A landscaping and fencing contractor plants trees and sets posts in courtyards, gardens and greenhouses that a seated machine cannot enter or would fill with fumes. It needs a radio-controlled tracked mini excavator of the 1 t class, battery-powered, that comes with an earth auger. The operator walks beside it. The contractor owns the fleet, runs it in rain, mud and stones, and repairs it in its own workshop with ordinary welding and hand tools. Worn parts must be replaceable one by one.

The machine travels on a trailer, lashed at both ends, and is sometimes craned over a wall. The contractor's existing tools and bits must fit, and tools are changed on site without spanners.

| Need | Target or limit |
|---|---|
| Yearly volume | 300 machines |
| Purchase price | about €30,000 |
| Mass with auger | aim 950 kg; trailer allows 1,200 kg |
| Width, body in line | 1,000 mm at most, for gates |
| Mean ground pressure, loaded | 40 kPa at most, on lawns |
| Travel speed | 2 km/h or more |
| Hole | 400 mm across, 1 m deep, centred 2.4 m from the slew axis |
| Torque at the bit | 1,150 N m peak |
| Soil lifted on the bit | 80 kg, all round |
| Supply and drive power | 72 V, as the fleet's chargers; 8.5 kW continuous |
| Endurance | 1 h at full power |
| Existing tools | two 25 mm pins, 91 mm apart, between plates 126 mm apart |
| Existing bits | 41 mm hexagon socket, 16 mm cross bolt |
| Stop | on the machine and on the transmitter; no restart by itself |
| Damaged supply line | must not drop a raised load |
| Transport | four lashing points; level crane lift |

The designer's answer:

**What tips it over**

The hard case is not digging but lifting: 80 kg of soil on a long bit, held out over the side. I first make the gate width useful. Tracks 180 mm wide at 335 mm from the middle give 850 mm overall, which leaves 75 mm a side for someone steering by radio. The machine then tips about the rollers' outer edge, 405 mm from the slew axis.

With the arm level the auger hangs at 515 + 1,102 + 763 + 279 = 2,659 mm. Soil there has a lever of 2,254 mm about the tipping line. Wider tracks would help but take the gate's margin. A longer tail would help too, but its corners already sweep about 800 mm. So I put mass low at the back: the 90 kg battery on six steel plates of 270 x 600 x 20 mm, together 152 kg, centred 542 mm behind the axis. I estimate that the machine then tips at 117 kg. Without the plates it would lose 152 x 947 / 2,254 = 64 kg and fail at 53 kg. Cut plate is also the cheapest mass I can buy.

**One oil circuit for nine movements**

An electric drive on each axis is the alternative. For the auger, 900 N m at 60 rpm from a 2,000 rpm motor asks for a ratio of 33, and that gearbox would hang at the end of the boom, where each kilogram costs nearly a kilogram of payload. Hydraulics lets one motor serve everything in turn. A permanent-magnet motor of 8.5 kW at 2,000 rpm drives a 14 cm³ gear pump. At 16 MPa the pump needs 14 x 16 / 2π = 36 N m, about 41 with losses, which is the motor's rating. It gives 27 l/min. The relief valve opens at 21 MPa.

A bank of nine proportional sections feeds two tracks, blade, slew, boom, arm, tool, hitch lock and auger. Each track has a 400 cm³ wheel motor with its own brake. For travel the pump runs at up to 3,200 rpm, so the sprockets turn at 51 rpm; with 11 teeth of 72 mm pitch that is 2.4 km/h. Full speed holds only up to 10 MPa; the full 880 N m a side comes at a lower speed.

**Boom, arm and slew**

The boom cylinder lies on the boom's back, clear of the bit and the spoil. There it pulls to lift, on its smaller area. Tool and soil, 158 kg at 2.14 m from the foot pin, ask for 3.3 kN m; boom and arm add about 1.0. A 63/35 cylinder pulls 2,155 mm² x 16 MPa = 34.5 kN on a lever of 147 mm: 5.1 kN m. The next size, 55/30, would give 3.9 and fail. At the top of the stroke the lever shrinks to 112 mm and leaves 3.9 kN m against a need of about 3.8, so that is where the boom is weakest. As the boom lowers, the lever first grows, to 182 mm; far down it shrinks again, but there the load hangs much nearer the pin. The arm takes the 55/30 cylinder: 3.6 kN m with the arm level, 2.5 at its upper end and 2.2 at its lower, against about 1.8 at most.

The boom is a closed box of 6 mm S355, because the bit's reaction twists it. Just above the foot, where it stands steep and is slenderest, 1,150 N m gives 1,150,000 / (2 x 94 x 76 x 6) = 13 MPa of shear in the closed section; two open plates would simply wind up.

A bought ball ring, 470 mm across with 85 inner teeth, carries the upper body. A 200 cm³ motor with a 17-tooth pinion turns it with 1.8 kN m. At the peak of 2.3 kN m the tooth force is 2,300 / 0.17 = 13.5 kN, or 14.4 kN along the flank, inside the motor's 20 kN side rating. A counterbalance valve does the stopping: about 1,500 kg m² at 10 rpm, braked by 2,200 N m, stops in 0.7 s. The disc brake only holds.

**Turning the bit and letting it hang plumb**

A rigid auger would have to be steered upright by hand. I hang it on one free pin instead: gravity sets it plumb fore and aft, and the hole then guides it. On a cross slope it still leans with the machine. The pin must carry the reaction. Its two bushes stand 98 mm apart, so each takes 1,150 / 0.098 = 11.7 kN, or 19 MPa on 25 x 25 mm. Through the boom the reaction reaches the slew drive, and the blade pressed into the ground steadies the frame.

A 400 cm³ motor inside a 130 mm tube should give 900 N m at 16 MPa and 1,150 at relief. Eight M8 screws of grade 12.9 hold it by friction: 8 x 25 kN x 0.15 x 53 mm = 1,590 N m. Two 8 mm dowels on a 150 mm circle carry the torque on into the tube at 153 MPa of shear. Two taper roller bearings take the thrust, so the motor's own do not. The spindle ends in the required 41 mm hexagon. Its cross bolt has play, so the flats carry the torque.

For the tools' pins I use a fixed jaw for the lower pin and a hydraulic hook for the upper. The hitch is 124 mm over its plates and enters the 126 mm gap. A hand-drawn safety pin blocks the hook. That costs a walk to the machine, but a wrong command cannot drop the tool. Flat-face couplers on the boom part the hoses by hand.

**Plate instead of tooling**

At 300 a year and this price, press tools for the hood or a cast boom would not pay. The frame, deck, boom, arm and 2 mm hood are laser-cut, bent and welded. Bosses, pins and rollers are turned. Only sprockets and idlers are sand-cast, in ductile iron, because their shape would waste bar. Wear plate of 450 HB goes where soil or the tools' pins rub: blade edge, teeth, pilot, hitch and hook. The links' pivots have pressed bronze bushes and 42CrMo4 pins with grease nipples, and the bit's eight teeth are bolted on, so the workshop replaces the worn piece alone. Cylinders, motors, valves, battery and the electronics, but for the valve controller's board, are bought.

**Hoses, wires and getting at them**

A rotary joint with six passages takes oil to the tracks and the blade. The hoses of arm, tool, hitch and auger leave through the front opening and climb the boom in clamps, with slack looped under the hood. A shroud leads the cooler's hot air straight to the side slots. The stop button has two contacts: one opens the valves' supply and the battery's contactor, the other tells the battery itself to cut the motor's supply. Start must then be pressed on the transmitter.

Assembly goes upward: running gear, blade, ring, deck, power unit and tank, valves, rear weight and battery, then boom, arm, hitch and auger, and the two hoods last. A door in the left side reaches the filler, filter, valves and the plugs of both hoods.

**Against the brief**

- Volume: met; no process needs more than 300 a year to pay.
- Price: not costed; that must be done before release. Cut plate, few castings and bought hydraulics serve it.
- Mass: the 950 kg aim is missed. I estimate 1,090 kg, which is 110 under the 1,200 kg limit; the first machine must be weighed to confirm it. Taking plates off would cost soil load, so can the buyer live with this weight?
- Width: met, 850 mm against 1,000.
- Ground pressure: met, 1,170 x 9.81 / (2 x 180 x 936) = 34 kPa, under 40.
- Speed: met, 2.4 km/h against 2.
- Hole: met on geometry. The bit is 400 mm across, with about 1,040 mm from the teeth's edges to the bearing housing, and 2.4 m lies within reach at the top and the bottom of the bore. Progress in hard soil is to be tested.
- Torque: not yet shown. Relief pressure gives 400 x 21 / 2π = 1,337 N m before losses, and 1,150 if they stay under 14%. To be measured at the bit; if it falls short, the relief valve must be set higher.
- Soil load: to be tested over the side, and up to the top of the boom's stroke, where 3.9 kN m against 3.8 is a thin margin; relief pressure gives 45.3 x 0.112 = 5.1. Excavators are rated at three quarters of their tipping load. The estimate is 117 kg at 2.66 m and 110 at 2.7 m, the longest reach with the bit clear of the ground. That allows 0.75 x 110 = 82 kg, just enough, and the brief's hole lies nearer. With the bit down at 2.93 m, the full reach, the machine already tips at 82 kg, which allows only 0.75 x 82 = 61.5 kg. So the load chart on the hood's right side gives 80 kg of soil up to 2.7 m and 60 kg beyond.
- Supply and power: met, 72 V and 8.5 kW.
- Endurance: to be tested, with the heat under the hood; 72 V x 160 Ah = 11.5 kWh, 1.35 h before losses.
- Tools and bits: met, with pins 91 mm apart and a 41 mm hexagon. Tools change without spanners; a bit needs them for its cross bolt.
- Worn parts: met for pins, bushes and teeth, which come off singly. The blade's edge, the pilot and the plates of hitch and hook have to be cut off and new ones welded on.
- Rain, mud and stones: not shown. Battery and hood plugs are IP67, the inverter IP65, and guards cover the belly and the blade's rod, but other electrics, such as the drive motor, valve coils, stop button, key switch and charging inlet, have no rating yet. Each must be given one, and the machine hosed down.
- Stop: on the hood and on the transmitter; to be tested as a whole circuit.
- Damaged supply line: met for boom, arm, tool and a raised blade, whose cylinders carry counterbalance valves. With closed spools alone, a hose burst would swing the hitch down or drop the blade. The tool's cylinder has a valve on both sides of its piston, as the hitch can hang either way; the blade's has one on the rod's side, which carries its weight. Missed while the machine stands on its blade with the nose 5° up: the other side of that piston then carries the nose and has no valve. A burst there would drop soil held out in front by (2.66 + 0.47) x sin 5.1° = 0.28 m. The crane's slings load the same side. It must get a valve too.
- Transport: two eyes at the rear and two on the blade; for the crane, one on the boom and the blade's two. It should hang level with the boom raised and slewed away from the blade, once the slings suit the measured centre of mass. To be proof-loaded.

Two more points stay open. No axis has a position sensor, so the operator works by eye and nothing stops 80 kg from going past 2.7 m; boom and arm need angle sensors and a warning. The track idler has no recoil spring, so a stone caught in the track strains belt and axles; a spring must go in behind its fork.

To the buyer: the load chart rests on my estimates until the soil load has been tested, and the model that follows lacks the second valve on the blade's cylinder. Both hold up the release, because someone walks beside this machine while it lifts.

design.py (build123d, millimetres) builds the pieces and their assembly, and ends with product, the parts list, where each made piece names the folder of its shop programs. Its other words: bodies: what moves as one, the first standing still; joins: how the copies of a body hold; joints: a tree, each at 0 in the pose drawn; stops: copies that meet at the end of a range; loops: pins that close a linkage; couples: gears, screws, belts and cables; rolls: how it runs on the floor; cables: drawn only; order: each copy with the way it comes from, and how far; show: about six seconds of the product at work; along: threaded on before the wire is fixed; bends: pressed aside as the other moves; digs: goes into the ground; yearly: how many are made in a year; spec: the ratings, loads, sizes and flows of such a product; drives: what moves each axis; tools: tool points with their payload; tolerances: datums, sizes and fits that matter, by piece. Part 1 of 6:

FILE: design.py
"""Radio-controlled tracked mini excavator of the 1 t class, battery-hydraulic, with a quick hitch and a 400 mm earth auger."""

import math
from collections import namedtuple
from functools import cache

from build123d import *


# ---------------------------------------------------------------- sizes
# Side views are (x, z): x forward, z up. The machine's right side is -y.

# Tracks and running gear, from the ground under the slew axis
TRACK_W, TRACK_PITCH, TRACK_LINKS, SPROCKET_TEETH = 180, 72, 37, 11
TRACK_Y, WHEEL_Z = 335, 150
WHEEL_X = (TRACK_LINKS - SPROCKET_TEETH) * TRACK_PITCH / 4
PITCH_R = SPROCKET_TEETH * TRACK_PITCH / (2 * math.pi)
GUIDE_R, WHEEL_R, CARCASS_R, TREAD_R = 98, 118, 136, WHEEL_Z
WINDOW_L, WINDOW_W, GUIDE_Y = 42, 28, (15, 29)
DRAFT = 2  # degrees, on the sand castings
TOOTH_R, TOOTH_ROOT, TOOTH_TIP = 137, 36, 14
SPROCKET_T, SPROCKET_DISH, SPROCKET_HUB = 22, (90, 28), (90, 64)  # dish: radius, width; hub: diameter, width
DRIVE_SHAFT, DRIVE_TAPER, DRIVE_KEY = 45, 10, (12, 24.3)  # the wheel motor's 1:10 cone, at its big end; DIN 6885 keyway: width, depth from the axis
DRIVE_SMALL_END, DRIVE_CHAMFER, DRIVE_DRAW = DRIVE_SHAFT - SPROCKET_HUB[1] / DRIVE_TAPER, 0.5, 3  # draw: room for the hub to go up the cone
DRIVE_WASHER = (25, 60, 8)  # DIN 6340
BEAM_GAP, FORK_T, WHEEL_SIDE = 148, 15, 4  # between a track beam's walls; the fork's bars; the room beside each wheel
FORK_GAP = BEAM_GAP - 2 * (FORK_T + 1)
IDLER_T, IDLER_HUB, IDLER_HOLES = 26, (84, FORK_GAP - 2 * WHEEL_SIDE), (40, 78, 4)  # holes: diameter, radius, count
ROLLER_D, ROLLER_L, ROLLER_WAIST, ROLLER_X = 84, BEAM_GAP - 2 * WHEEL_SIDE, (40, 62), (-152, 205)
ROLLER_Z = WHEEL_Z - WHEEL_R + ROLLER_D / 2
# A wheel's inside: its length, bearing (bore, outside, width), the inner ring's rim, the wheel's bore, the axle's middle,
# the spacer on which the lip seal runs, the axle's thread, how deep each of its ends is seated, and the shim (bore, outside, thickness) at each end.
# Axle and spacers are short by both shims, so they pass freely between welded and painted walls; the shims are picked to fill what is left.
Hub = namedtuple("Hub", "length bearing rim bore axle spacer thread seated shim")
ROLLER_INSIDE = Hub(ROLLER_L, (20, 47, 14), 28.6, 28, 25, 28, 12, 0, (13, 30, 1.5))  # 6204
IDLER_INSIDE = Hub(IDLER_HUB[1], (25, 62, 17), 36.6, 35, 32, 32, 10, 7, (25.1, 35, 1))  # 6305
WHEEL_SEAL_W, BEARING_DEPTH = 7, 8  # DIN 3760; the bearing lies behind the seal
SEAT_FIT, JOURNAL_FIT = 0.012, 0.01  # press on a bearing's outside (N7) and in its bore (k5)

# Lower frame
BEAM_T, BEAM_INNER_T, BEAM_BEND = 6, 10, 12
BEAM_X, BEAM_Z, BEAM_NOSE = (-318, 480), (56, 245), (555, 140)
HATCH, HATCH_COVER, HATCH_X, HATCH_SCREWS = (86, 70), (140, 90, 3), 60, 112
RAIL, RAIL_X = (210, 15, 10), 395
FORK_H, FORK_BACK, FORK_NOSE, FORK_YOKE_T = 60, 153, 30, 25
ANCHOR, ANCHOR_X, TENSION_ROD = (15, 120), HATCH_X, (20, 350)
IDLER_NOTCH = 125  # behind the idler's axis: it runs back 45 to let the track on
TRAVEL_PILOT, TRAVEL_PCD, TRAVEL_PLATE_R = 120, 150, 94
SADDLE_T, SADDLE_X, SADDLE_LOW, SADDLE_BEND = 10, (-330, 210), 85, 20
SADDLE_HALF = TRACK_Y - BEAM_GAP / 2 - BEAM_INNER_T
SADDLE_RIB = (90, 10)  # behind the blade's lugs
SPANNER_ROOM = (60, 10)  # notches beside the front rollers' bolts
GUARD_X, GUARD_T, GUSSET = (-520, -280), 6, (180, 110, 8)  # they brace the walls' tails below and above the travel motors
REAR_EYE, REAR_EYE_Y, REAR_EYE_RIB = (-566, 30, 28), 200, (180, 22)  # x, hole, rim's radius; its rib under the guard: length, depth
BELLY_Z, BELLY, BELLY_X, BELLY_SCREWS = SADDLE_LOW - GUARD_T, (450, 440, 2.5), -85, (420, 380)
HOSE_WAY, TRAVEL_HOSE_Y, BLADE_HOSE_AT = (36, 27), (102, 150), (105, 175)  # the hole, and its grommet's bore, which a hose's nut passes
PEDESTAL_D, PEDESTAL_T, PEDESTAL_H = 340, 8, 23
SEAT_D, SEAT_T, PAD_D, PAD_T = 436, 17, 498, 5  # the slewing ring's seats, as faced after welding
PILOT_LIP, PILOT_PLAY = 3, 0.25  # each seat's rim centres its ring
RING_Z = BEAM_Z[1] + PEDESTAL_H + SEAT_T

# Slew
RING_D, RING_RACE, RING_H, RING_STEP = 470, 410, 45, 10
RING_PCD, RING_BOLTS, RING_BALL = (376, 444), 16, 12
MODULE, RING_TEETH, PINION_TEETH, BACKLASH = 4, 85, 17, 0.3
PINION_X, PINION_W, PINION_Z = MODULE * (RING_TEETH - PINION_TEETH) / 2, 40, RING_Z + 7
SPLINE = namedtuple("Spline", "count minor major width")(8, 32, 38, 6)  # ISO 14, 8 x 32 x 38, on the slew and auger motors
SLEW_PILOT, SLEW_PCD, SLEW_FLANGE = 90, 130, (116, 116, 16)
SLEW_MOTOR_H, SLEW_VALVE, SLEW_VALVE_SCREWS = 210, (76, 72, 40), (56, 50)  # the counterbalance valve's block stands on the motor
TEETH_GREASE = (130, -109)  # a nipple in the deck, over the ring's teeth
SAE_PILOT, SAE_BOLTS = 82.55, 106.4  # SAE J744 size A, two-bolt flange
SWIVEL_D, SWIVEL_HEAD, SWIVEL_PCD, SWIVEL_SCREWS = 136, 108, 160, (122, 172)
TORQUE_PLATE = (70, 13, 6)  # radius, ears' radius, thickness
TORQUE_BUSH, TORQUE_FLOAT = (8.1, 16, 8), 1  # the plate floats on rubber, so the ring's play doesn't load the rotary joint

# Deck and boom bracket, from the ground under the slew axis
DECK_T, DECK_Z = 15, RING_Z + RING_H + RING_STEP + PAD_T
DECK_TOP = DECK_Z + DECK_T
DECK_X, DECK_HALF, DECK_NOSE = (-682, 240), 338, (480, 90)
FOOT, BOOM_CYLINDER_BASE = (515, 435), (420, 590)
CHEEK_GAP, CHEEK_X, WEB_X, WEB_H = 112, 245, 400, 150
RIB_END, RIB_H, TIE_H = (-148, 140), (100, 30), 90  # the ribs lead the boom's moment back across the slewing ring
HOOP_X, HOOP_HALF, HOOP_TUBE, HOOP_BEND = -374, 285, (30, 2), 90
BULKHEAD_T, BULKHEAD_Z, BULKHEAD_EAR = 5, (660, 905), (185, 948)  # the ear rises at its left end: y, z
PLUG_AT, PLUG_PITCH, HOOD_PLUG_THREAD = (245, 927), 35, (20, 1.5)  # the leads of both hoods part at sockets in the bulkhead, behind the door
HOOD_PLUGS = {
    **{name: (PLUG_AT[0], PLUG_AT[1] - k * PLUG_PITCH) for k, name in enumerate(("charge", "beacon", "lamps", "stop", "key"))},
    "aerial": (PLUG_AT[0] - PLUG_PITCH, PLUG_AT[1]),
}

# Hood: the inner faces of its 2 mm sheets
SHEET = 2
HOOD_HALF, HOOD_TOP_HALF, HOOD_FOOT_HALF, HOOD_FLANGE = 368, 336, 338, 26
HOOD_TOP, HOOD_CREASE, HOOD_SKIRT, HOOD_FOOT = 1046, 920, 452, DECK_TOP + SHEET
SEAM_X, SEAM_GAP, LID_X = HOOP_X, 4, -200
BROW, TIP, NOSE, CHIN, THROAT = (25, 1013), (305, 862), (335, 657), (323, HOOD_SKIRT), (240, HOOD_FOOT)
TAIL_TOP, TAIL_CREASE, TAIL_FOOT = (-698, HOOD_TOP), (-708, HOOD_CREASE), (-684, HOOD_FOOT)
OPENING_HALF, OPENING_TOP = 130, 715
SCOOP_X, SCOOP_FLOOR, SCOOP_HALF, SCOOP_FLARE = 180, 842, 76, 0.7
VENT, VENT_PITCH, VENT_COUNT, VENT_CENTRE = (66, 12), (89, 41), (5, 6), (0, 600)
TAIL_VENT_PITCH, TAIL_VENT_COUNT = (89, 22), (6, 4)  # air for the inverter
DOOR_X, DOOR_SILL, DOOR_HEAD, DOOR_LAP = (-300, 245), 478, 26, 10  # the service opening; its head lies this far under the crease
HINGE, HINGE_Z = (12, 60, 7), (540, 830)  # weld-on hinge: barrel, length, pin
DOOR_LOCK, DOOR_CAM = (19, 16, 16), 35  # quarter-turn lock: thread, flats, length; its cam's reach
TRIM = (196, 13, 8)  # on the nose's edges beside the hoses
LOAD_CHART, LOAD_CHART_AT = (160, 100, 1), (0, 790)  # over the right side's slots
POD_X, POD_TOP, POD_Y, POD_W = (210, 288, 322), 1016, 280, 96
HOOD_SCREW_X, HOOD_SCREW_Y = {"front": (-320, -60, 200), "rear": (-630, -430)}, 322
BEACON_X, BEACON_PCD, HANDLE_AT, HANDLE_L = -535, 90, (-420, 190), 160
STOP_AT, KEY_X, AERIAL_AT, INLET_AT = (62, -250), 245, (-105, -305), (-310, 985)
PANEL_HOLE = 22.3  # 22 mm control unit

# Under the hood
WEIGHT, WEIGHTS, WEIGHT_X, WEIGHT_BOLTS = (270, 600, 20), 6, -542, (200, 564)
BATTERY, BATTERY_Z = (270, 510, 420), DECK_TOP + WEIGHTS * WEIGHT[2]
TRAY, TRAY_SCREWS, TRAY_Z = (270, 570, 5), (246, 340), BATTERY_Z + BATTERY[2] + 10
Unit = namedtuple("Unit", "at size screws")  # on the tray: place, case, pitch of its four screws
INVERTER = Unit((0, -175), (180, 160, 85), (200, 140))
CONTROLLER = Unit((-45, 55), (130, 260, 52), (100, 276))
CONVERTER = Unit((-62, 243), (70, 72, 40), (86, 56))
RECEIVER = Unit((50, 243), (76, 72, 45), (92, 56))
BOARD, BOARD_CORNER, BOARD_HOLE, BOARD_HOLES, BOARD_Z = (100, 228, 1.6), 3, 3.2, (88, 108), 19
GLANDS, GLAND_PITCH, GLAND_Z, COIL_PLUG_X = 10, 23, 26, 26
BUFFER, BUFFER_STUD = (40, 30), 23
MOUNT_Z = DECK_TOP + BUFFER[1]
MOTOR_AT, MOTOR_D, MOTOR_L, MOTOR_PILOT, MOTOR_PCD = (-255, -78, 510), 180, 200, 110, 156
BRACKET_T, BRACKET_W, BRACKET_L, BRACKET_BEND = 8, 196, 210, 16
MOTOR_FEET = [(x, y) for x in (-335, -230) for y in (-265, -110)]
BELL_L, PUMP_L = 90, 92
COWL_L, MOTOR_FAN = 30, (150, 7)  # the fan's diameter and blades
TANK, TANK_AT, TANK_T, TANK_PLATE, TANK_LID_T = (294, 150, 380), (50, 230), 3, 6, 10
TANK_FEET, TANK_FOOT = [(x, y) for x in (-245, 170) for y in (-62, 62)], (11, 30, MOUNT_Z - DECK_TOP)  # bolted hard to the deck; a foot's bore, outside and height
TANK_PORT, FILTER_X, BREATHER_X = (26, MOTOR_AT[2] - MOUNT_Z - TANK_PLATE), 60, -90
BREATHER_THREAD, OIL_LEVEL, DRAIN_X, SOCKET_HOLE = (24, 1.5), 330, 100, 38
BAFFLE_X, BAFFLE_H = 10, 260
COOLER_AT, COOLER, COOLER_FEET = (35, -278), (310, 44, 250), 350
COOLER_LOW, SHROUD_WINDOW, SHROUD_LAP = 112, (270, 210), 7  # the core over the deck; the shroud reaches this far past the outer slots
SHROUD_SEAL, SHROUD_GAP = (15, 6), 4  # a foam strip, squeezed into the gap between shroud and core
HORN, HORN_STRAP, HORN_SCREW = (90, 44), (65, 22, 3), 15  # diameter, depth; its strap; the screw, under the top of the cheeks' tie
VALVE_Z, VALVE, VALVE_SECTIONS, VALVE_PITCH, VALVE_SCREWS = 745, (85, 422, 100), 9, 38, (382, 60)

# Oil lines, with 60 degree cones to ISO 8434-6: thread, pitch, spanner, the stud in the port, the hose's outside, and its end's ferrule, nut, grip and bend
OilLine = namedtuple("OilLine", "thread pitch flats stud hose ferrule nut grip bend")
WORK_LINE = OilLine(16.7, 1.337, 22, 10, 16, 21, 14, 28, 18)  # G 3/8, bore 10
PUMP_LINE = OilLine(21, 1.814, 27, 12, 20, 27, 17, 32, 22)  # G 1/2, bore 12, EN 857 2SC, which bends to R 130
RETURN_LINE = OilLine(26.4, 1.814, 32, 14, 27, 34, 20, 36, 26)  # G 3/4, bore 19, EN 854 2TE, which bends to R 110
PORT_D, PORT_PITCH, HOSE_D = WORK_LINE.thread, WORK_LINE.pitch, WORK_LINE.hose
ADAPTOR_HEX, ADAPTOR_NOSE, NUT_GAP, LONG_SHANK = 8, 12, 3, 22
SUCTION_HOSE, SUCTION_BEND = (32, 41), 80  # a moulded elbow: bore, outside; the radius of its bend
HOSE_TAIL, TAIL_BEAD, TAIL_BORE, HOSE_GAP = 42, (34, 8), 27, 2  # the tails in it, beaded to DIN 71550 (diameter, length); it ends short of their shoulders
HOSE_CLIP, CLIP_SET, CLIP_BITE = (12, 0.8), 16, 0.4  # DIN 3017 band; its middle, from the hose's end; how far it is drawn into the rubber
COARSE = {3: 0.5, 4: 0.7, 5: 0.8, 6: 1, 8: 1.25, 10: 1.5, 12: 1.75, 16: 2, 20: 2.5, 24: 3, PORT_D: PORT_PITCH}

# Pins and bushes
LUG_T, HEAVY_LUG_T, PIN_PLAY, SIDE_PLAY = 10, 12, 0.05, 1
FLAG_T, FLAG_R, FLAG_L, FLAG_HOLE = 6, (25, 11), 42, 20
BUSH, BUSH_FIT = {25: (28, 25), 30: (34, 30)}, 0.06  # for each pin: seat, length; the bush's oversize
GREASE = namedtuple("Grease", "thread pitch depth way outlet")(8, 1, 9, 7, 4)  # in each pin
PIN_PROUD = 3
NARROW, WIDE = 70, 100  # between the lugs of a pivot

# Boom, from its foot pin
HEAD, BOOM_CYLINDER_EYE, ARM_CYLINDER_BASE = (1102, 849), (138, 720), (470, 901)
BOOM_T, BOOM_INSET, BOOM_FOOT_R, BOOM_HEAD_R = 6, 4, 45, 48
BOOM_BACK, BOOM_BACK_END = (268, 813, 130), (985, 888)  # the knee's corners, with their radii
BOOM_BELLY, BOOM_BELLY_END = (360, 705, 150), (995, 786)
CLAMPS = [(178, 380, 68), (408, 748, 34)]  # place and slope
CLAMP, CLAMP_ROWS, CLAMP_LAYERS = (30, 62, 54), 18, (22, 43)
COUPLERS_AT, COUPLER_ROWS, COUPLER_OUT, COUPLER_BRACKET_T, COUPLER_L = (698, 801, 7), 25, 36, 6, 54
BOOM_LAMP_AT = (292, 832)
LIFTING_EYE_X, LIFTING_EYE = 360, (40, 38, 38)  # between the knee plates: hole, its height, rim's radius

# Arm and tool linkage, from the arm's pivot
WRIST, ARM_CYLINDER_EYE, TOOL_CYLINDER_BASE = (763, -2), (-77, 128), (115, 158)
ROCKER_PIVOT, KNUCKLE = (671, 1), (632, 148)
ARM_T, ARM_INSET, ARM_ROOT_R, ARM_TIP_R, ARM_PEAK = 5, 3, 40, 33, (85, 110, 20)
ROCKER_GAP, ROCKER_R, LINK_Y, LINK_EYE_L, LINK_OUTLET_Y = 90, 27, 31, 26, 24
PARK_BLOCK, PARK_AT = (150, 50, 30), (320, 12)

# Quick hitch and cradle, from the wrist pin
LINK_PIN, HOOK_PIVOT, LOCK_BASE, LOCK_EYE, SAFETY_HOLE = (8, 92), (110, 208), (115, 7), (58, 178), (133, 246)
JAW_PIN, HOOK_PIN, HANGER = (206, 52), (219, 142), (279, 43)
HOOK_GAP, TIE = 26, (60, 10)  # the hook and its cylinder lie between the plates
HOOK_AXLE, HOOK_AXLE_FIT, CIRCLIP = (20, 58), 0.04, (19, 1.2, 1.3)  # the axle's oversize; DIN 471: groove, ring, groove's width
SAFETY_D, SAFETY_PLAY, SAFETY_HEAD, CLIP_WIRE = 20, 0.4, (25, 5), 4  # its R-clip is DIN 11024
HOOK_HUB_R, HOOK_HEEL_R, JAW_OUTER_R = 33, 55, 33
BRIDGE_T = 6
CRADLE_GAP, CRADLE_TOP, CRADLE_END, CRADLE_TOE = 126, (240, 168), (447, 135), (406, 62)

# Auger, down from the hanger pin
CAN_D, CAN_T, CAN_Z, CAP_T = 130, 4, (-250, -63), 10
FLANGE_D, FLANGE_T, FLANGE_PCD = 170, 12, 150
NECK_Z = CAN_Z[0] - FLANGE_T
NECK_D, NECK_L, NECK_BORE, AUGER_MOTOR_PCD = 92, 110, 72, 106
DOWEL, DOWEL_FIT = (8, 20), 0.02  # ISO 8734, tight in the neck
TAPER = (50, 80, 20)  # 32010: bore, outside, width
CUP_FIT, CONE_FIT = 0.03, 0.02  # press; the lock nut sets the play afterwards
TAPER_Z, SEAL = (-39, -76), (60, 80, 8)  # the housing's two shoulders, under its top face
SPINDLE_END, CROSS_BOLT_Z = -466, -438
DRIVE_HEX, HEX_TURNED, HEX_PLAY = 41, 46, 0.3  # the 41 mm auger hexagon, over its flats and its turned corners; it carries the torque
CROSS_BOLT = (16, 100, 38)  # ISO 4014: diameter, length, thread. It only keeps the bit on, and its plain shank lies in both joints
STEM_D, STEM_T, STEM_Z = 75, 4, (-1382, -464)
SOCKET_D, SOCKET_Z = STEM_D - 2 * STEM_T - 0.4, (-500, -398)
BIT_D, FLIGHT_PITCH, FLIGHT_T, FLIGHT_TURN, FLIGHT_GAP, FLIGHT_FOOT = 400, 300, 4, 260, 0.1, -1375
TOOTH_BAR, TOOTH, TOOTH_RAKE, TOOTH_PLACES = (45, 12), (32, 70, 8), 35, (55, 96, 137, 178)  # 14 degrees of relief from the edges to the bar
TOOTH_STOP = 6  # square bar behind the teeth's heels
PILOT, PILOT_T = (166, 80, 22), 10  # width, length, length at its wings, which cut out to the first teeth
PILOT_BEVEL, PILOT_LAND, PILOT_TURN, STEM_CAP_T = 40, 2, 70, 10

BLADE_PIVOT, BLADE_CYLINDER_BASE = (265, 190), (340, 270)  # from the ground under the slew axis
BLADE_LEAN, BLADE_W, BLADE_T, BLADE_ARM_Y, BLADE_CYLINDER_EYE = 6, 838, 6, 195, (500, -96)
MOULDBOARD = [(588, -44), (588, -180, 12), (598, -228)]
BLADE_TUBE, BLADE_TUBE_Z, PUSH_ARM = (40, 100, 6), -100, (50, 70, 5)
EDGE, EDGE_PROUD, EDGE_BEVEL, EDGE_LAND, LASHING_Y = (55, 8), 18, 30, 1, 300
ROD_GUARD, ROD_GUARD_W, ROD_GUARD_T, ROD_GUARD_SCREWS = [(36, 37), (296, 37, 6), (440, 25)], 60, 3, (110, 250)  # from the cylinder's base pin

# Cylinders: bore, rod, barrel, pin centres shut, stroke, barrel's end, pin, widths of both eyes, ports from the base pin
Ram = namedtuple("Ram", "bore rod tube shut stroke front pin eyes port")
BOOM_RAM = Ram(63, 35, 75, 580, 305, 470, 30, (CHEEK_GAP, WIDE), 130)
ARM_RAM = Ram(55, 30, 65, 510, 245, 430, 25, (WIDE, NARROW), 85)
TOOL_RAM = Ram(50, 25, 58, 465, 230, 410, 25, (NARROW, 36), 85)
BLADE_RAM = Ram(50, 30, 60, 426, 70, 290, 25, (NARROW, NARROW), 70)
LOCK_RAM = Ram(40, 20, 50, 153, 30, 122, 25, (WIDE, HOOK_GAP), 72)

SLEW, AUGER_SWING = -22, 7.5


# ---------------------------------------------------------------- drawing aids
Eye = namedtuple("Eye", "x y r")  # an outline runs round this circle; a negative radius is a hollow
BASE, TOP = (Align.CENTER, Align.CENTER, Align.MIN), (Align.CENTER, Align.CENTER, Align.MAX)
CUT = Mode.SUBTRACT
SIDES = (-1, 1)


def polar(length, degrees, start=(0, 0)):
    return start[0] + length * math.cos(math.radians(degrees)), start[1] + length * math.sin(math.radians(degrees))


def slope(a, b):
    return math.degrees(math.atan2(b[1] - a[1], b[0] - a[0]))


def less(a, b):
    return a[0] - b[0], a[1] - b[1]


def between(a, b, x):
    """The second value on the line from a to b where the first is x."""
    return a[1] + (b[1] - a[1]) * (x - a[0]) / (b[0] - a[0])


def tangent(a, b):
    """The ends of the straight edge from one corner or eye to the next, going anticlockwise."""
    ra, rb = (n.r if isinstance(n, Eye) else 0 for n in (a, b))
    outward = slope(a, b) - 90 - math.degrees(math.asin((rb - ra) / math.dist(a[:2], b[:2])))
    return polar(ra, outward, a), polar(rb, outward, b)


def outline(*nodes, mode=Mode.ADD):
    """Adds a face to the sketch, anticlockwise through corners (x, y), rounded corners (x, y, r) and eyes."""
    sides = [list(tangent(a, b)) for a, b in zip(nodes, nodes[1:] + nodes[:1])]
    headings, edges = [slope(*s) for s in sides], []
    for k, node in enumerate(nodes):
        if len(node) == 3:
            if not isinstance(node, Eye):
                back = node[2] * abs(math.tan(math.radians(headings[k] - headings[k - 1]) / 2))
                sides[k - 1][1], sides[k][0] = polar(-back, headings[k - 1], node), polar(back, headings[k], node)
            edges.append(Edge.make_tangent_arc(sides[k - 1][1], polar(1, headings[k - 1]), sides[k][0]))
    face = Face(Wire(edges + [Edge.make_line(*s) for s in sides]))
    add(face if face.normal_at().Z > 0 else -face, mode=mode)


def beside(line, by):
    """The line through these corners, moved to its left; radii stay concentric."""
    headings = [slope(a, b) for a, b in zip(line, line[1:])]
    moved = []
    for node, before, after in zip(line, headings[:1] + headings, headings + headings[-1:]):
        turn = (after - before + 180) % 360 - 180
        corner = polar(by / math.cos(math.radians(turn / 2)), before + turn / 2 + 90, node)
        moved.append((*corner, node[2] - math.copysign(1, turn) * by) if len(node) == 3 else corner)
    return moved


def band(line, thickness, inset=0):
    """Adds the section of a bent plate that lies on the left of the line."""
    outline(*beside(line, inset), *beside(line, inset + thickness)[::-1])


def holes(d, *places):
    with Locations(*places):
        Circle(d / 2, mode=CUT)


def grid(pitch_x, pitch_y, at=(0, 0)):
    return [(at[0] + i * pitch_x / 2, at[1] + j * pitch_y / 2) for i in SIDES for j in SIDES]


def circle_of(pcd, count, start=0):
    return [polar(pcd / 2, start + 360 * k / count) for k in range(count)]


def sink(d, depth, *places):
    """Blind holes under these places."""
    with Locations(*places):
        Cylinder(d / 2, depth, align=TOP, mode=CUT)


def tap_drill(d, pitch=None):
    core = d - (pitch or COARSE[d])
    return round(core - 0.01, 1) if core < 13 else round(2 * core) / 2


def blind_thread(d, depth, *places):
    """The drill goes three pitches deeper than the thread."""
    sink(d, depth, *places)
    sink(tap_drill(d), depth + 3 * COARSE[d], *places)


def facing(at, way, heading=None):
    """A place whose z points this way, and whose x has this heading."""
    return Plane(origin=at, x_dir=heading, z_dir=way).location if heading else Plane(origin=at, z_dir=way).location


def folded(facets, inside, thickness=SHEET, radius=SHEET):
    """A sheet that lies on these flat facets, away from the point inside, bent where two of them share an edge."""
    facets, solids = [[Vector(p) for p in facet] for facet in facets], []
    flats = [list(facet) for facet in facets]
    areas = [sum((a.cross(b) for a, b in zip(f, f[1:] + f[:1])), Vector()).normalized() for f in facets]
    normals = [n if n.dot(f[0] - Vector(inside)) > 0 else -n for n, f in zip(areas, facets)]
    edges = [(k, i, (i + 1) % len(f)) for k, f in enumerate(facets) for i in range(len(f))]
    for k, i, j in edges:
        a, b = facets[k][i], facets[k][j]
        for m, p, q in edges:
            if m > k and a in (facets[m][p], facets[m][q]) and b in (facets[m][p], facets[m][q]):
                along, angle = (b - a).normalized(), normals[k].get_angle(normals[m])
                back = radius * math.tan(math.radians(angle / 2))
                inward = {n: areas[n].cross(facets[n][v] - facets[n][u]).normalized() for n, u, v in ((k, i, j), (m, p, q))}
                ends = []
                for end, sign in ((a, 1), (b, -1)):
                    corners = [(n, facets[n].index(end)) for n in (k, m)]
                    leaving = [(facets[n][(c + s) % len(facets[n])] - end, n) for n, c in corners for s in SIDES]
                    short = max(0, *(sign * back * e.dot(along) / e.dot(inward[n]) for e, n in leaving if e.dot(inward[n]) > 1e-6))
                    ends.append(end + along * (sign * short))
                    for n, c in corners:
                        flats[n][c] = ends[-1] + inward[n] * back
                root = [e + inward[k] * back for e in ends]
                section = Face(Wire.make_polygon([*root, *(r + normals[k] * thickness for r in root[::-1])]))
                solids.append(Solid.revolve(section, angle, Axis(root[0] - normals[k] * radius, normals[k].cross(normals[m]))))
    solids += [Solid.extrude(Face(Wire.make_polygon(f)), n * thickness) for f, n in zip(flats, normals)]
    return solids[0].fuse(*solids[1:], tol=1e-5) if solids[1:] else solids[0]


def turned(*profile):
    """Revolves (radius, z) corners about z; a third number chamfers that corner."""
    points = []
    for k, node in enumerate(profile):
        near = (profile[k - 1], profile[(k + 1) % len(profile)])
        points += [polar(node[2], slope(node, n), node) for n in near] if len(node) == 3 else [node]
    return Solid.revolve(Plane.XZ * Face(Wire.make_polygon(points)), 360, Axis.Z)


def gear_outline(teeth, tip, root, thick):
    """Returns the face of a gear with involute teeth of 20 degrees, one of them on +x, this thick on the pitch circle."""
    pitch_r, pressure = MODULE * teeth / 2, math.radians(20)
    base = pitch_r * math.cos(pressure)
    involute = lambda a: math.tan(a) - a
    half = lambda r: math.degrees(thick / 2 / pitch_r + involute(pressure) - involute(math.acos(min(1, base / r))))
    low, step, edges = max(root, base), 360 / teeth, []
    fillet = 0.5 * MODULE * (root < base)
    spread = math.degrees(fillet / root)
    for k in range(teeth):
        for sign in SIDES:
            flank = [polar(r, k * step + sign * half(r)) for r in (low, low + 0.4 * (tip - low), tip)]
            edges.append(Edge.make_three_point_arc(*flank))
            if root < base:
                corner = [polar(root + up * fillet, k * step + sign * (half(low) + out * spread)) for up, out in ((1, 0), (0.29, 0.29), (0, 1))]
                edges += [Edge.make_line(corner[0], flank[0]), Edge.make_three_point_arc(*corner)]
        edges.append(Edge.make_three_point_arc(*(polar(tip, k * step + s * half(tip)) for s in (-1, 0, 1))))
        edges.append(Edge.make_three_point_arc(*(polar(root, k * step + a) for a in (half(low) + spread, step / 2, step - half(low) - spread))))
    face = Face(Wire(edges))
    return face if face.normal_at().Z > 0 else -face


def splined(clear=0.0, mode=Mode.ADD):
    """Adds the section of a straight-sided spline."""
    Circle((SPLINE.minor - clear) / 2, mode=mode)
    with PolarLocations(0, SPLINE.count // 2, angular_range=180):
        Rectangle(SPLINE.major - 12 * clear, SPLINE.width - clear, mode=mode)


def keyed(d, key, clear=0.0, mode=Mode.ADD):
    """Adds the section of a shaft with its parallel key on +x."""
    Circle(d / 2 - clear / 2, mode=mode)
    Rectangle(key[1] - 6 * clear, key[0] - clear, align=(Align.MIN, Align.CENTER), mode=mode)


def xz(point, y=0):
    return Pos(point[0], y, point[1])


def aimed(a, b):
    """A place at a whose x points to b."""
    return xz(a) * Rot(0, -slope(a, b), 0)


EDGE_HEADING = slope(*MOULDBOARD[1:])
EDGE_TIP = polar(EDGE_PROUD, EDGE_HEADING, MOULDBOARD[-1])
REAR_WHEEL = (-WHEEL_X, WHEEL_Z)
GROUND_LINE = tangent(Eye(*REAR_WHEEL, TREAD_R), polar(math.hypot(*EDGE_TIP), slope((0, 0), EDGE_TIP) - BLADE_LEAN, BLADE_PIVOT))
LOWER = xz(REAR_WHEEL) * Rot(0, slope(*GROUND_LINE), 0) * xz(REAR_WHEEL).inverse()
BLADE = LOWER * xz(BLADE_PIVOT) * Rot(0, BLADE_LEAN, 0)
UPPER = LOWER * Rot(0, 0, SLEW)
BOOM = UPPER * xz(FOOT)
ARM = BOOM * xz(HEAD)
HITCH = ARM * xz(WRIST)
AUGER = HITCH * xz(HANGER) * Rot(0, AUGER_SWING, 0)
NECK = AUGER * Pos(0, 0, NECK_Z)
POWER = UPPER * facing(MOTOR_AT, (0, 1, 0), (1, 0, 0))
PUMP = POWER * Pos(0, 0, BRACKET_T + BELL_L)
TANK_FLOOR = UPPER * Pos(*TANK_AT, MOUNT_Z + TANK_PLATE)
TANK_TOP = TANK_FLOOR * Pos(0, 0, TANK[2] + TANK_LID_T)
VALVES = UPPER * Pos(HOOP_X + HOOP_TUBE[0] / 2 + BULKHEAD_T, 0, VALVE_Z)
SHELF = UPPER * Pos(WEIGHT_X, 0, TRAY_Z + TRAY[2])
BOX = SHELF * Pos(*CONTROLLER.at)
ACROSS = Rot(-90, 0, 0)  # lays a round piece's axis along +y


def seen_from(frame, other, point):
    """A side-view point of another link, in this frame."""
    p = (frame.inverse() * other * xz(point)).position
    return p.X, p.Z


RAMS = {  # cylinder: sizes, the frame of its base pin, base pin, rod pin
    "Blade": (BLADE_RAM, LOWER, BLADE_CYLINDER_BASE, seen_from(LOWER, BLADE, BLADE_CYLINDER_EYE)),
    "Boom": (BOOM_RAM, UPPER, BOOM_CYLINDER_BASE, seen_from(UPPER, BOOM, BOOM_CYLINDER_EYE)),
    "Arm": (ARM_RAM, BOOM, ARM_CYLINDER_BASE, seen_from(BOOM, ARM, ARM_CYLINDER_EYE)),
    "Tool": (TOOL_RAM, ARM, TOOL_CYLINDER_BASE, KNUCKLE),
    "Lock": (LOCK_RAM, HITCH, LOCK_BASE, LOCK_EYE),
}
BARREL = {name: frame * aimed(a, b) for name, (_, frame, a, b) in RAMS.items()}
ROD = {name: BARREL[name] * Pos(math.dist(a, b), 0, 0) for name, (_, _, a, b) in RAMS.items()}

# Flag pins: size (diameter, length over the lugs), the body that holds it, its frame, place, the flag's heading, the flag's side, offset in y
Pivot = namedtuple("Pivot", "size body frame at flag side y", defaults=(1, 0))
SHORT_PIN, LONG_PIN, CRADLE_PIN = (25, NARROW + 2 * LUG_T), (25, WIDE + 2 * HEAVY_LUG_T), (25, CRADLE_GAP + 2 * LUG_T)
FOOT_PIN, HEAD_PIN = (30, CHEEK_GAP + 2 * HEAVY_LUG_T), (30, WIDE + 2 * HEAVY_LUG_T)
ROCKER_PIN = (25, ROCKER_GAP + 2 * LUG_T)
PIVOTS = {
    "blade right": Pivot(SHORT_PIN, "frame", LOWER, BLADE_PIVOT, 240, 1, -BLADE_ARM_Y),
    "blade left": Pivot(SHORT_PIN, "frame", LOWER, BLADE_PIVOT, 240, -1, BLADE_ARM_Y),
    "blade base": Pivot(SHORT_PIN, "frame", LOWER, BLADE_CYLINDER_BASE, 195),
    "blade eye": Pivot(SHORT_PIN, "blade", BLADE, BLADE_CYLINDER_EYE, 300),
    "arm eye": Pivot(SHORT_PIN, "arm", ARM, ARM_CYLINDER_EYE, 30),
    "tool base": Pivot(SHORT_PIN, "arm", ARM, TOOL_CYLINDER_BASE, 185),
    "arm base": Pivot(LONG_PIN, "boom", BOOM, ARM_CYLINDER_BASE, 195),
    "wrist": Pivot(LONG_PIN, "hitch", HITCH, (0, 0), 20),
    "link": Pivot(LONG_PIN, "hitch", HITCH, LINK_PIN, 60),
    "hook": Pivot(LONG_PIN, "hitch", HITCH, HOOK_PIVOT, 290),
    "lock base": Pivot(LONG_PIN, "hitch", HITCH, LOCK_BASE, 50),
    "jaw": Pivot(CRADLE_PIN, "hitch", HITCH, JAW_PIN, -32, -1),
    "latch": Pivot(CRADLE_PIN, "hitch", HITCH, HOOK_PIN, -6, -1),
    "hanger": Pivot(CRADLE_PIN, "hitch", HITCH, HANGER, 50, -1),
    "foot": Pivot(FOOT_PIN, "upper", UPPER, FOOT, 200),
    "boom base": Pivot(FOOT_PIN, "upper", UPPER, BOOM_CYLINDER_BASE, 250),
    "boom eye": Pivot(HEAD_PIN, "boom", BOOM, BOOM_CYLINDER_EYE, 40),
    "head": Pivot(HEAD_PIN, "boom", BOOM, HEAD, 186),
    "rocker": Pivot(ROCKER_PIN, "rocker", ARM, ROCKER_PIVOT, 125),
    "knuckle": Pivot(ROCKER_PIN, "rocker", ARM, KNUCKLE, 258),
}


def keeper(name):
    return polar(FLAG_L, PIVOTS[name].flag, PIVOTS[name].at)


def pin_holes(*names):
    """Cuts a lug's bores, and the tapped M8 hole for each flag."""
    for name in names:
        holes(PIVOTS[name].size[0], PIVOTS[name].at)
        holes(8, keeper(name))


def pin_place(p):
    """On the outer face of the lug that carries the flag, z outward, x along the flag."""
    x, z = polar(1, p.flag)
    return p.frame * facing((p.at[0], p.y + p.side * p.size[1] / 2, p.at[1]), (0, p.side, 0), (x, 0, z))


# ---------------------------------------------------------------- lower frame
def beam_side(side):
    """Outer wall and roof of a track beam, in one bend; its origin lies on the ground under the track's middle."""
    (x0, x1), (z0, z1), half = BEAM_X, BEAM_Z, BEAM_GAP / 2
    roof = z1 - BEAM_T
    wall = [(x0, z0), (x1 + 10, z0), BEAM_NOSE, (x1, roof - 2 * BEAM_BEND), (x1, roof), (x0, roof)]
    with BuildPart() as beam:
        add(folded(
            [[(x, side * half, z) for x, z in wall], [(x, side * y, roof) for x, y in ((x0, half), (x1, half), (x1, -half), (x0, -half))]],
            (0, 0, WHEEL_Z), BEAM_T, BEAM_BEND
        ))
        with BuildSketch(Plane.XY.offset(roof)):
            with Locations((x1, 0)):
                RectangleRounded(2 * (x1 - WHEEL_X + IDLER_NOTCH), IDLER_T + 8, 6)
        extrude(amount=BEAM_T, mode=CUT)
        with BuildSketch(Plane.XZ):
            with Locations((HATCH_X, WHEEL_Z)):
                RectangleRounded(*HATCH, 10)
                with GridLocations(HATCH_SCREWS, 0, 2, 1):
                    Circle(3)
            with Locations([(x, ROLLER_Z) for x in ROLLER_X]):
                Circle(6.5)
        extrude(amount=BEAM_GAP, both=True, mode=CUT)
    return beam.part


def make_beam_right():
    return beam_side(-1)


def make_beam_left():
    return mirror(beam_side(-1), Plane.XZ)


def make_beam_wall():
    """The inner wall; its tail carries the travel motor."""
    with BuildPart() as wall:
        with BuildSketch(Plane.XZ):
            outline((BEAM_X[1] + 10, BEAM_Z[0]), BEAM_NOSE, (BEAM_X[1], BEAM_Z[1]), (-WHEEL_X + 40, BEAM_Z[1]), Eye(*REAR_WHEEL, TRAVEL_PLATE_R))
            holes(TRAVEL_PILOT + 0.4, REAR_WHEEL)
            holes(13, *[(x - WHEEL_X, z + WHEEL_Z) for x, z in circle_of(TRAVEL_PCD, 4, 45)], *[(x, ROLLER_Z) for x in ROLLER_X])
        extrude(amount=BEAM_INNER_T / 2, both=True)
    return wall.part


def make_fork_rail():
    with BuildPart() as rail:
        with BuildSketch(Plane.XZ):
            Rectangle(*RAIL[:2])
        extrude(amount=RAIL[2] / 2, both=True)
    return rail.part


def make_anchor_plate():
    with BuildPart() as plate:
        with BuildSketch(Plane.YZ):
            Rectangle(BEAM_GAP, ANCHOR[1])
            holes(TENSION_ROD[0] + 2, (0, 0))
        extrude(amount=ANCHOR[0] / 2, both=True)
    return plate.part


def make_hatch_cover():
    with BuildPart() as cover:
        with BuildSketch(Plane.XZ):
            RectangleRounded(*HATCH_COVER[:2], 15)
            holes(6.6, *[(s * HATCH_SCREWS / 2, 0) for s in SIDES])
        extrude(amount=HATCH_COVER[2] / 2, both=True)
    return cover.part


HOSE_WAYS = [  # to the travel motors and the blade
    *[facing((SADDLE_X[0], s * y, WHEEL_Z), (-1, 0, 0)) for s in SIDES for y in TRAVEL_HOSE_Y],
    *[facing((SADDLE_X[1], s * BLADE_HOSE_AT[0], BLADE_HOSE_AT[1]), (1, 0, 0)) for s in SIDES],
]


def make_saddle():
    (x0, x1), top, bend = SADDLE_X, BEAM_Z[1], SADDLE_BEND + SADDLE_T
    with BuildPart() as saddle:
        with BuildSketch(Plane.XZ):
            band([(x1, SADDLE_LOW), (x1, top, bend), (x0, top, bend), (x0, SADDLE_LOW)], SADDLE_T)
        extrude(amount=SADDLE_HALF, both=True)
        with BuildSketch(Plane.XY.offset(top)):
            Circle(SWIVEL_HEAD / 2 + 2)
            with Locations(circle_of(SWIVEL_PCD, 4, 45)):
                Circle(5)
        extrude(amount=-SADDLE_T, mode=CUT)
        with BuildSketch(Plane.YZ.offset(x1)):
            with Locations([(s * SADDLE_HALF, SADDLE_LOW) for s in SIDES]):
                RectangleRounded(2 * SPANNER_ROOM[0], 2 * SPANNER_ROOM[1], 5)
        extrude(amount=-SADDLE_T, mode=CUT)
        sink(HOSE_WAY[0], SADDLE_T, *HOSE_WAYS)
    return saddle.part


BELLY_HOLES = grid(*BELLY_SCREWS, (BELLY_X, 0))


def cross_plate(x0, x1, t):
    """Reaches from one beam to the other, and carries one end of the belly cover."""
    with BuildPart() as plate:
        with BuildSketch():
            with Locations(((x0 + x1) / 2, 0)):
                Rectangle(x1 - x0, 2 * SADDLE_HALF)
            holes(6, *[p for p in BELLY_HOLES if x0 < p[0] < x1])
        extrude(amount=t)
    return plate.part


def make_saddle_rib():
    front = SADDLE_X[1] - SADDLE_T
    with BuildPart() as rib:
        add(cross_plate(front - SADDLE_RIB[0], front, SADDLE_RIB[1]))
        with BuildSketch():
            with Locations([(front, s * SADDLE_HALF) for s in SIDES]):
                RectangleRounded(2 * SPANNER_ROOM[1], 2 * SPANNER_ROOM[0], 5)
        extrude(amount=SADDLE_RIB[1], mode=CUT)
    return rib.part


def make_motor_guard():
    return cross_plate(*GUARD_X, GUARD_T)


def make_rear_eye():
    """Ties the machine down to the rear, as the blade's eyes do to the front. From the guard's underside, along which its rib runs."""
    (x, hole, r), (length, depth), edge = REAR_EYE, REAR_EYE_RIB, GUARD_X[0]
    with BuildPart() as lug:
        with BuildSketch(Plane.XZ):
            outline((edge + length / 2, -depth, 60), (edge + length, -8), (edge + length, 0), (edge, 0), (edge, GUARD_T), (edge - 10, GUARD_T, 8), Eye(x, r - depth, r))
            holes(hole, (x, r - depth))
        extrude(amount=LUG_T / 2, both=True)
    return lug.part


def make_belly_cover():
    """Soil and water fall out along its sides."""
    with BuildPart() as cover:
        with BuildSketch():
            RectangleRounded(*BELLY[:2], 15)
            holes(6.6, *grid(*BELLY_SCREWS))
        extrude(amount=-BELLY[2])
    return cover.part


def make_tail_gusset():
    """From the corner between the saddle's back and a beam's wall."""
    length, width, t = GUSSET
    with BuildPart() as gusset:
        with BuildSketch():
            outline((0, 10), (0, width), (-15, width), (-length, 15), (-length, 0), (-10, 0))
        extrude(amount=t / 2, both=True)
    return gusset.part


def make_pedestal():
    with BuildPart() as ring:
        with BuildSketch():
            Circle(PEDESTAL_D / 2)
            Circle(PEDESTAL_D / 2 - PEDESTAL_T, mode=CUT)
        extrude(amount=PEDESTAL_H)
    return ring.part


HOLD_HOLE = 6


def hold_holes(d):
    """In a seat's rim; screws in them hold it while it is faced."""
    return circle_of(d - 2 * HOLD_HOLE - 1, 4, 45)


def slewing_seat(d, bore, t, ring, hole, bolts):
    with BuildPart() as seat:
        with BuildSketch():
            Circle(d / 2)
            Circle(bore / 2, mode=CUT)
            holes(hole, *bolts)
            holes(HOLD_HOLE, *hold_holes(d))
        extrude(amount=t + PILOT_LIP)
        sink(ring + PILOT_PLAY, PILOT_LIP, (0, 0, t + PILOT_LIP))
    return seat.part


SEAT_BORE, INNER_RING_D, SEAT_BOLTS = PEDESTAL_D - 2 * PEDESTAL_T - 8, RING_RACE - 2, circle_of(RING_PCD[0], RING_BOLTS)


def make_ring_seat():
    return slewing_seat(SEAT_D, SEAT_BORE, SEAT_T, INNER_RING_D, 12, SEAT_BOLTS)


SADDLE_R = SADDLE_BEND + SADDLE_T
ROUND_THE_SADDLE = [  # a lug's root follows the saddle's bend onto its top
    (SADDLE_X[1] + 8, BEAM_Z[1] + 10, 15), (SADDLE_X[1] - SADDLE_R - 2, BEAM_Z[1] + 10), (SADDLE_X[1] - SADDLE_R - 2, BEAM_Z[1]), (SADDLE_X[1], BEAM_Z[1], SADDLE_R)
]


def make_blade_lug():
    with BuildPart() as lug:
        with BuildSketch(Plane.XZ):
            outline((SADDLE_X[1], SADDLE_LOW + 10), (SADDLE_X[1] + 20, SADDLE_LOW + 10), Eye(*BLADE_PIVOT, 32), *ROUND_THE_SADDLE)
            pin_holes("blade right")
        extrude(amount=LUG_T / 2, both=True)
    return lug.part


def make_cylinder_horn():
    with BuildPart() as lug:
        with BuildSketch(Plane.XZ):
            outline((SADDLE_X[1], SADDLE_LOW + 5), (290, 125, 60), Eye(*BLADE_CYLINDER_BASE, 32), *ROUND_THE_SADDLE)
            pin_holes("blade base")
        extrude(amount=LUG_T / 2, both=True)
    return lug.part


# ---------------------------------------------------------------- running gear
LEAN = math.tan(math.radians(DRAFT))


def cast_wheel(*steps):
    """Half the section of a cast wheel: (radius, width) from the hub out, with draft and fillets, parted in its middle."""
    upper = [(0, steps[0][1] / 2)]
    for (r, width), (_, below) in zip(steps, [*steps[1:], (0, 0)]):
        rise = (width - below) / 2
        if not below:
            upper += [(r - rise * LEAN, width / 2, 2), (r, 0)]
        elif rise > 10:
            upper += [(r - rise * LEAN, width / 2), (r, below / 2, 8)]
        else:
            upper += [(r - 4 * rise, width / 2, 6), (r, below / 2, 6)]
    return [(p[0], -p[1], *p[2:]) for p in upper[:-1]] + upper[::-1]


def sprocket_casting(stock=0):
    with BuildPart() as wheel:
        with BuildSketch(Plane.XZ):
            outline(*cast_wheel((SPROCKET_HUB[0] / 2, SPROCKET_HUB[1] + 2 * stock), SPROCKET_DISH, (WHEEL_R, SPROCKET_T)))
        revolve(axis=Axis.Z)
        with BuildSketch() as tooth:
            outline((WHEEL_R - 12, -TOOTH_ROOT / 2 - 5), (TOOTH_R, -TOOTH_TIP / 2, 5), (TOOTH_R, TOOTH_TIP / 2, 5), (WHEEL_R - 12, TOOTH_ROOT / 2 + 5))
        one = extrude(tooth.sketch, amount=SPROCKET_T / 2, both=True, taper=DRAFT, mode=Mode.PRIVATE)
        with PolarLocations(0, SPROCKET_TEETH):
            add(one)
    return wheel.part


def make_sprocket():
    """The nut, tightened to 450 N m, draws its hub onto the motor's cone, which carries the torque both ways; the key only backs that up."""
    half, big, small = SPROCKET_HUB[1] / 2, DRIVE_SHAFT / 2, DRIVE_SMALL_END / 2
    edge, fall = DRIVE_CHAMFER, DRIVE_CHAMFER / DRIVE_TAPER / 2
    with BuildPart() as wheel:
        add(sprocket_casting())
        add(turned((0, -half), (big + edge, -half), (big - fall, edge - half), (small + fall, half - edge), (small + edge, half), (0, half)), mode=CUT)
        with BuildSketch():
            Rectangle(*DRIVE_KEY[::-1], align=(Align.MIN, Align.CENTER))
        extrude(amount=SPROCKET_HUB[1], both=True, mode=CUT)
    return wheel.part


def hub_shoulder(hub):
    """From the wheel's middle to the inner face of each bearing."""
    return hub.length / 2 - BEARING_DEPTH - hub.bearing[2]


def bearing_bore(hub):
    """The room in a wheel for two ball bearings and their lip seals."""
    r, shoulder, half = (hub.bearing[1] - SEAT_FIT) / 2, hub_shoulder(hub), hub.length / 2
    upper = [(hub.bore / 2, shoulder - 1), (r - 3, shoulder - 1), (r - 3, shoulder), (r, shoulder), (r, half - 1), (r + 1, half), (0, half)]
    return turned(*[(x, -z) for x, z in upper[::-1]], *upper)


def idler_casting(stock=0):
    d, radius, count = IDLER_HOLES
    with BuildPart() as wheel:
        with BuildSketch(Plane.XZ):
            outline(*cast_wheel((IDLER_HUB[0] / 2, IDLER_HUB[1] + 2 * stock), (WHEEL_R, IDLER_T)))
        revolve(axis=Axis.Z)
        with PolarLocations(radius, count, 45):
            add(turned((0, -IDLER_T), (d / 2 + IDLER_T * LEAN, -IDLER_T), (d / 2, 0), (d / 2 + IDLER_T * LEAN, IDLER_T), (0, IDLER_T)), mode=CUT)
    return wheel.part


def make_idler():
    with BuildPart() as wheel:
        add(idler_casting())
        add(bearing_bore(IDLER_INSIDE), mode=CUT)
    return wheel.part


def make_roller():
    r, half, waist, gap = ROLLER_D / 2, ROLLER_L / 2, ROLLER_WAIST[0] / 2, ROLLER_WAIST[1] / 2
    with BuildPart() as roller:
        add(turned((0, -half), (r, -half, 2), (r, -gap), (waist, -gap), (waist, gap), (r, gap), (r, half, 2), (0, half)))
        add(bearing_bore(ROLLER_INSIDE), mode=CUT)
    return roller.part


def axle_length(hub):
    return hub.length + 2 * (WHEEL_SIDE + hub.seated - hub.shim[2])


def axle(hub):
    r, shoulder, half = (hub.bearing[0] + JOURNAL_FIT) / 2, hub_shoulder(hub), axle_length(hub) / 2
    with BuildPart() as shaft:
        add(turned((0, -half), (r, -half, 1), (r, -shoulder), (hub.axle / 2, -shoulder), (hub.axle / 2, shoulder), (r, shoulder), (r, half, 1), (0, half)))
        blind_thread(hub.thread, 2 * hub.thread, Pos(0, 0, half), facing((0, 0, -half), (0, 0, -1)))
    return shaft.part


def make_roller_axle():
    return axle(ROLLER_INSIDE)


def make_idler_axle():
    return axle(IDLER_INSIDE)


SPACER_PLAY = 0.2

def spacer_length(hub):
    return BEARING_DEPTH + WHEEL_SIDE - hub.shim[2]


def spacer(hub):
    bore, r, length = (hub.bearing[0] + SPACER_PLAY) / 2, hub.spacer / 2, spacer_length(hub)
    with BuildPart() as ring:
        add(turned((bore, 0), (r, 0, 0.5), (r, length, 0.5), (bore, length)))
    return ring.part


def make_axle_spacer():
    return spacer(ROLLER_INSIDE)


def make_idler_spacer():
    return spacer(IDLER_INSIDE)


FORK_HOLE, FORK_SEAT = (10.5, 22.4), IDLER_INSIDE.bearing[0] + 0.1


def fork_blank():
    with BuildPart() as bar:
        with BuildSketch():
            outline((-FORK_BACK, -FORK_H / 2), (FORK_NOSE, -FORK_H / 2, 10), (FORK_NOSE, FORK_H / 2, 10), (-FORK_BACK, FORK_H / 2))
        extrude(amount=FORK_T)
    return bar.part


def make_fork_bar():
    """From the idler's axis. The track presses the axle's end into the seat; the screw, ISO 10642 M10, keeps it there and clamps shim, spacer and bearing."""
    with BuildPart() as bar:
        add(fork_blank())
        with BuildSketch():
            with Locations((FORK_NOSE, 0)):
                SlotCenterToCenter(2 * FORK_NOSE, FORK_SEAT)
        extrude(amount=IDLER_INSIDE.seated, mode=CUT)
        with Locations((0, 0, FORK_T)):
            CounterSinkHole(FORK_HOLE[0] / 2, FORK_HOLE[1] / 2, counter_sink_angle=90)
    return bar.part


def make_fork_yoke():
    with BuildPart() as yoke:
        with BuildSketch(Plane.YZ):
            Rectangle(FORK_GAP, FORK_H - 10)
            holes(TENSION_ROD[0], (0, 0))
        extrude(amount=FORK_YOKE_T)
    return yoke.part


def make_pinion():
    with BuildPart() as pinion:
        with BuildSketch():
            add(gear_outline(PINION_TEETH, MODULE * (PINION_TEETH / 2 + 1), MODULE * (PINION_TEETH / 2 - 1.25), MODULE * math.pi / 2 - BACKLASH))
            splined(mode=CUT)
        extrude(amount=PINION_W)
        for end in (Plane.XY.offset(PINION_W), Plane.XY.reverse()):
            with Locations(end):
                Cone(SPLINE.minor / 2 - 1, SPLINE.minor / 2 + 1, 2, align=TOP, mode=CUT)
    return pinion.part


# ---------------------------------------------------------------- dozer blade
BLADE_BACK = MOULDBOARD[1][0] - BLADE_T - BLADE_TUBE[0]
PUSH_ARM_SLOPE = slope((0, 0), (BLADE_BACK, BLADE_TUBE_Z))
PUSH_ARM_L, PUSH_ARM_TAIL, BOSS_D = math.hypot(BLADE_BACK, BLADE_TUBE_Z), 36, 50
PUSH_ARM_HOLE, VENT_D = BOSS_D + 0.2, 6


def make_mouldboard():
    with BuildPart() as board:
        with BuildSketch(Plane.XZ):
            band(MOULDBOARD[::-1], BLADE_T)
        extrude(amount=BLADE_W / 2, both=True)
    return board.part


def make_cutting_edge():
    """Lies on z = 0 with its bevelled edge along y at x = 0."""
    width, t = EDGE
    with BuildPart() as edge:
        with BuildSketch(Plane.XZ):
            outline((0, 0), (width, 0), (width, t), ((t - EDGE_LAND) / math.tan(math.radians(EDGE_BEVEL)), t), (0, EDGE_LAND))
        extrude(amount=BLADE_W / 2, both=True)
    return edge.part


def box_section(w, h, wall):
    RectangleRounded(w, h, 2 * wall)
    RectangleRounded(w - 2 * wall, h - 2 * wall, wall, mode=CUT)


def make_blade_tube():
    with BuildPart() as tube:
        with BuildSketch(Plane.XZ):
            box_section(*BLADE_TUBE)
        extrude(amount=BLADE_W / 2, both=True)
        sink(VENT_D, 2 * BLADE_TUBE[2], facing((0, 0, -BLADE_TUBE[1] / 2), (0, 0, -1)))  # vent and drain
    return tube.part


def make_blade_end():
    with BuildPart() as end:
        with BuildSketch(Plane.XZ):
            (face, top), (toe, foot) = MOULDBOARD[0], MOULDBOARD[-1]
            outline((BLADE_BACK - 4, foot, 10), (toe + 8, foot), (face + 8, MOULDBOARD[1][1], 80), (face + 8, top, 4), (BLADE_BACK - 4, top, 10))
        extrude(amount=BLADE_T / 2, both=True)
    return end.part


def make_push_arm():
    with BuildPart() as arm:
        with BuildSketch(Plane.YZ.offset(-PUSH_ARM_TAIL)):
            box_section(*PUSH_ARM)
        extrude(amount=PUSH_ARM_L + 2 * PUSH_ARM_TAIL)
        split(bisect_by=Plane((PUSH_ARM_L, 0, 0), z_dir=(polar(1, PUSH_ARM_SLOPE)[0], 0, -polar(1, PUSH_ARM_SLOPE)[1])), keep=Keep.BOTTOM)
        Cylinder(PUSH_ARM_HOLE / 2, 2 * PUSH_ARM[0], rotation=(90, 0, 0), mode=CUT)
    return arm.part


def make_blade_horn():
    flat = BLADE_TUBE[1] / 2 - 2 * BLADE_TUBE[2]
    with BuildPart() as lug:
        with BuildSketch(Plane.XZ):
            outline(Eye(*keeper("blade eye"), 15), (BLADE_BACK, BLADE_TUBE_Z - flat), (BLADE_BACK, BLADE_TUBE_Z + 32), Eye(*BLADE_CYLINDER_EYE, 28))
            pin_holes("blade eye")
        extrude(amount=LUG_T / 2, both=True)
    return lug.part


def make_lashing_eye():
    """Stands on the blade's tube, for a tie-down or a sling's shackle."""
    with BuildPart() as lug:
        with BuildSketch(Plane.XZ):
            outline((-12, 0), (12, 0), Eye(0, 20, 17))
            holes(16, (0, 20))
        extrude(amount=LUG_T / 2, both=True)
    return lug.part


GUARD_POSTS = [Pos(x, 0, ROD_GUARD[0][1]) for x in ROD_GUARD_SCREWS]


def make_rod_guard():
    """Lies on the blade's cylinder and keeps stones off its rod."""
    with BuildPart() as guard:
        with BuildSketch(Plane.XZ):
            band(ROD_GUARD, ROD_GUARD_T)
        extrude(amount=ROD_GUARD_W / 2, both=True)
        sink(6.6, ROD_GUARD_T, *[post * Pos(0, 0, ROD_GUARD_T) for post in GUARD_POSTS])
    return guard.part


# ---------------------------------------------------------------- deck
HOOD_SCREWS = {part: [(x, s * HOOD_SCREW_Y) for s in SIDES for x in xs] for part, xs in HOOD_SCREW_X.items()}
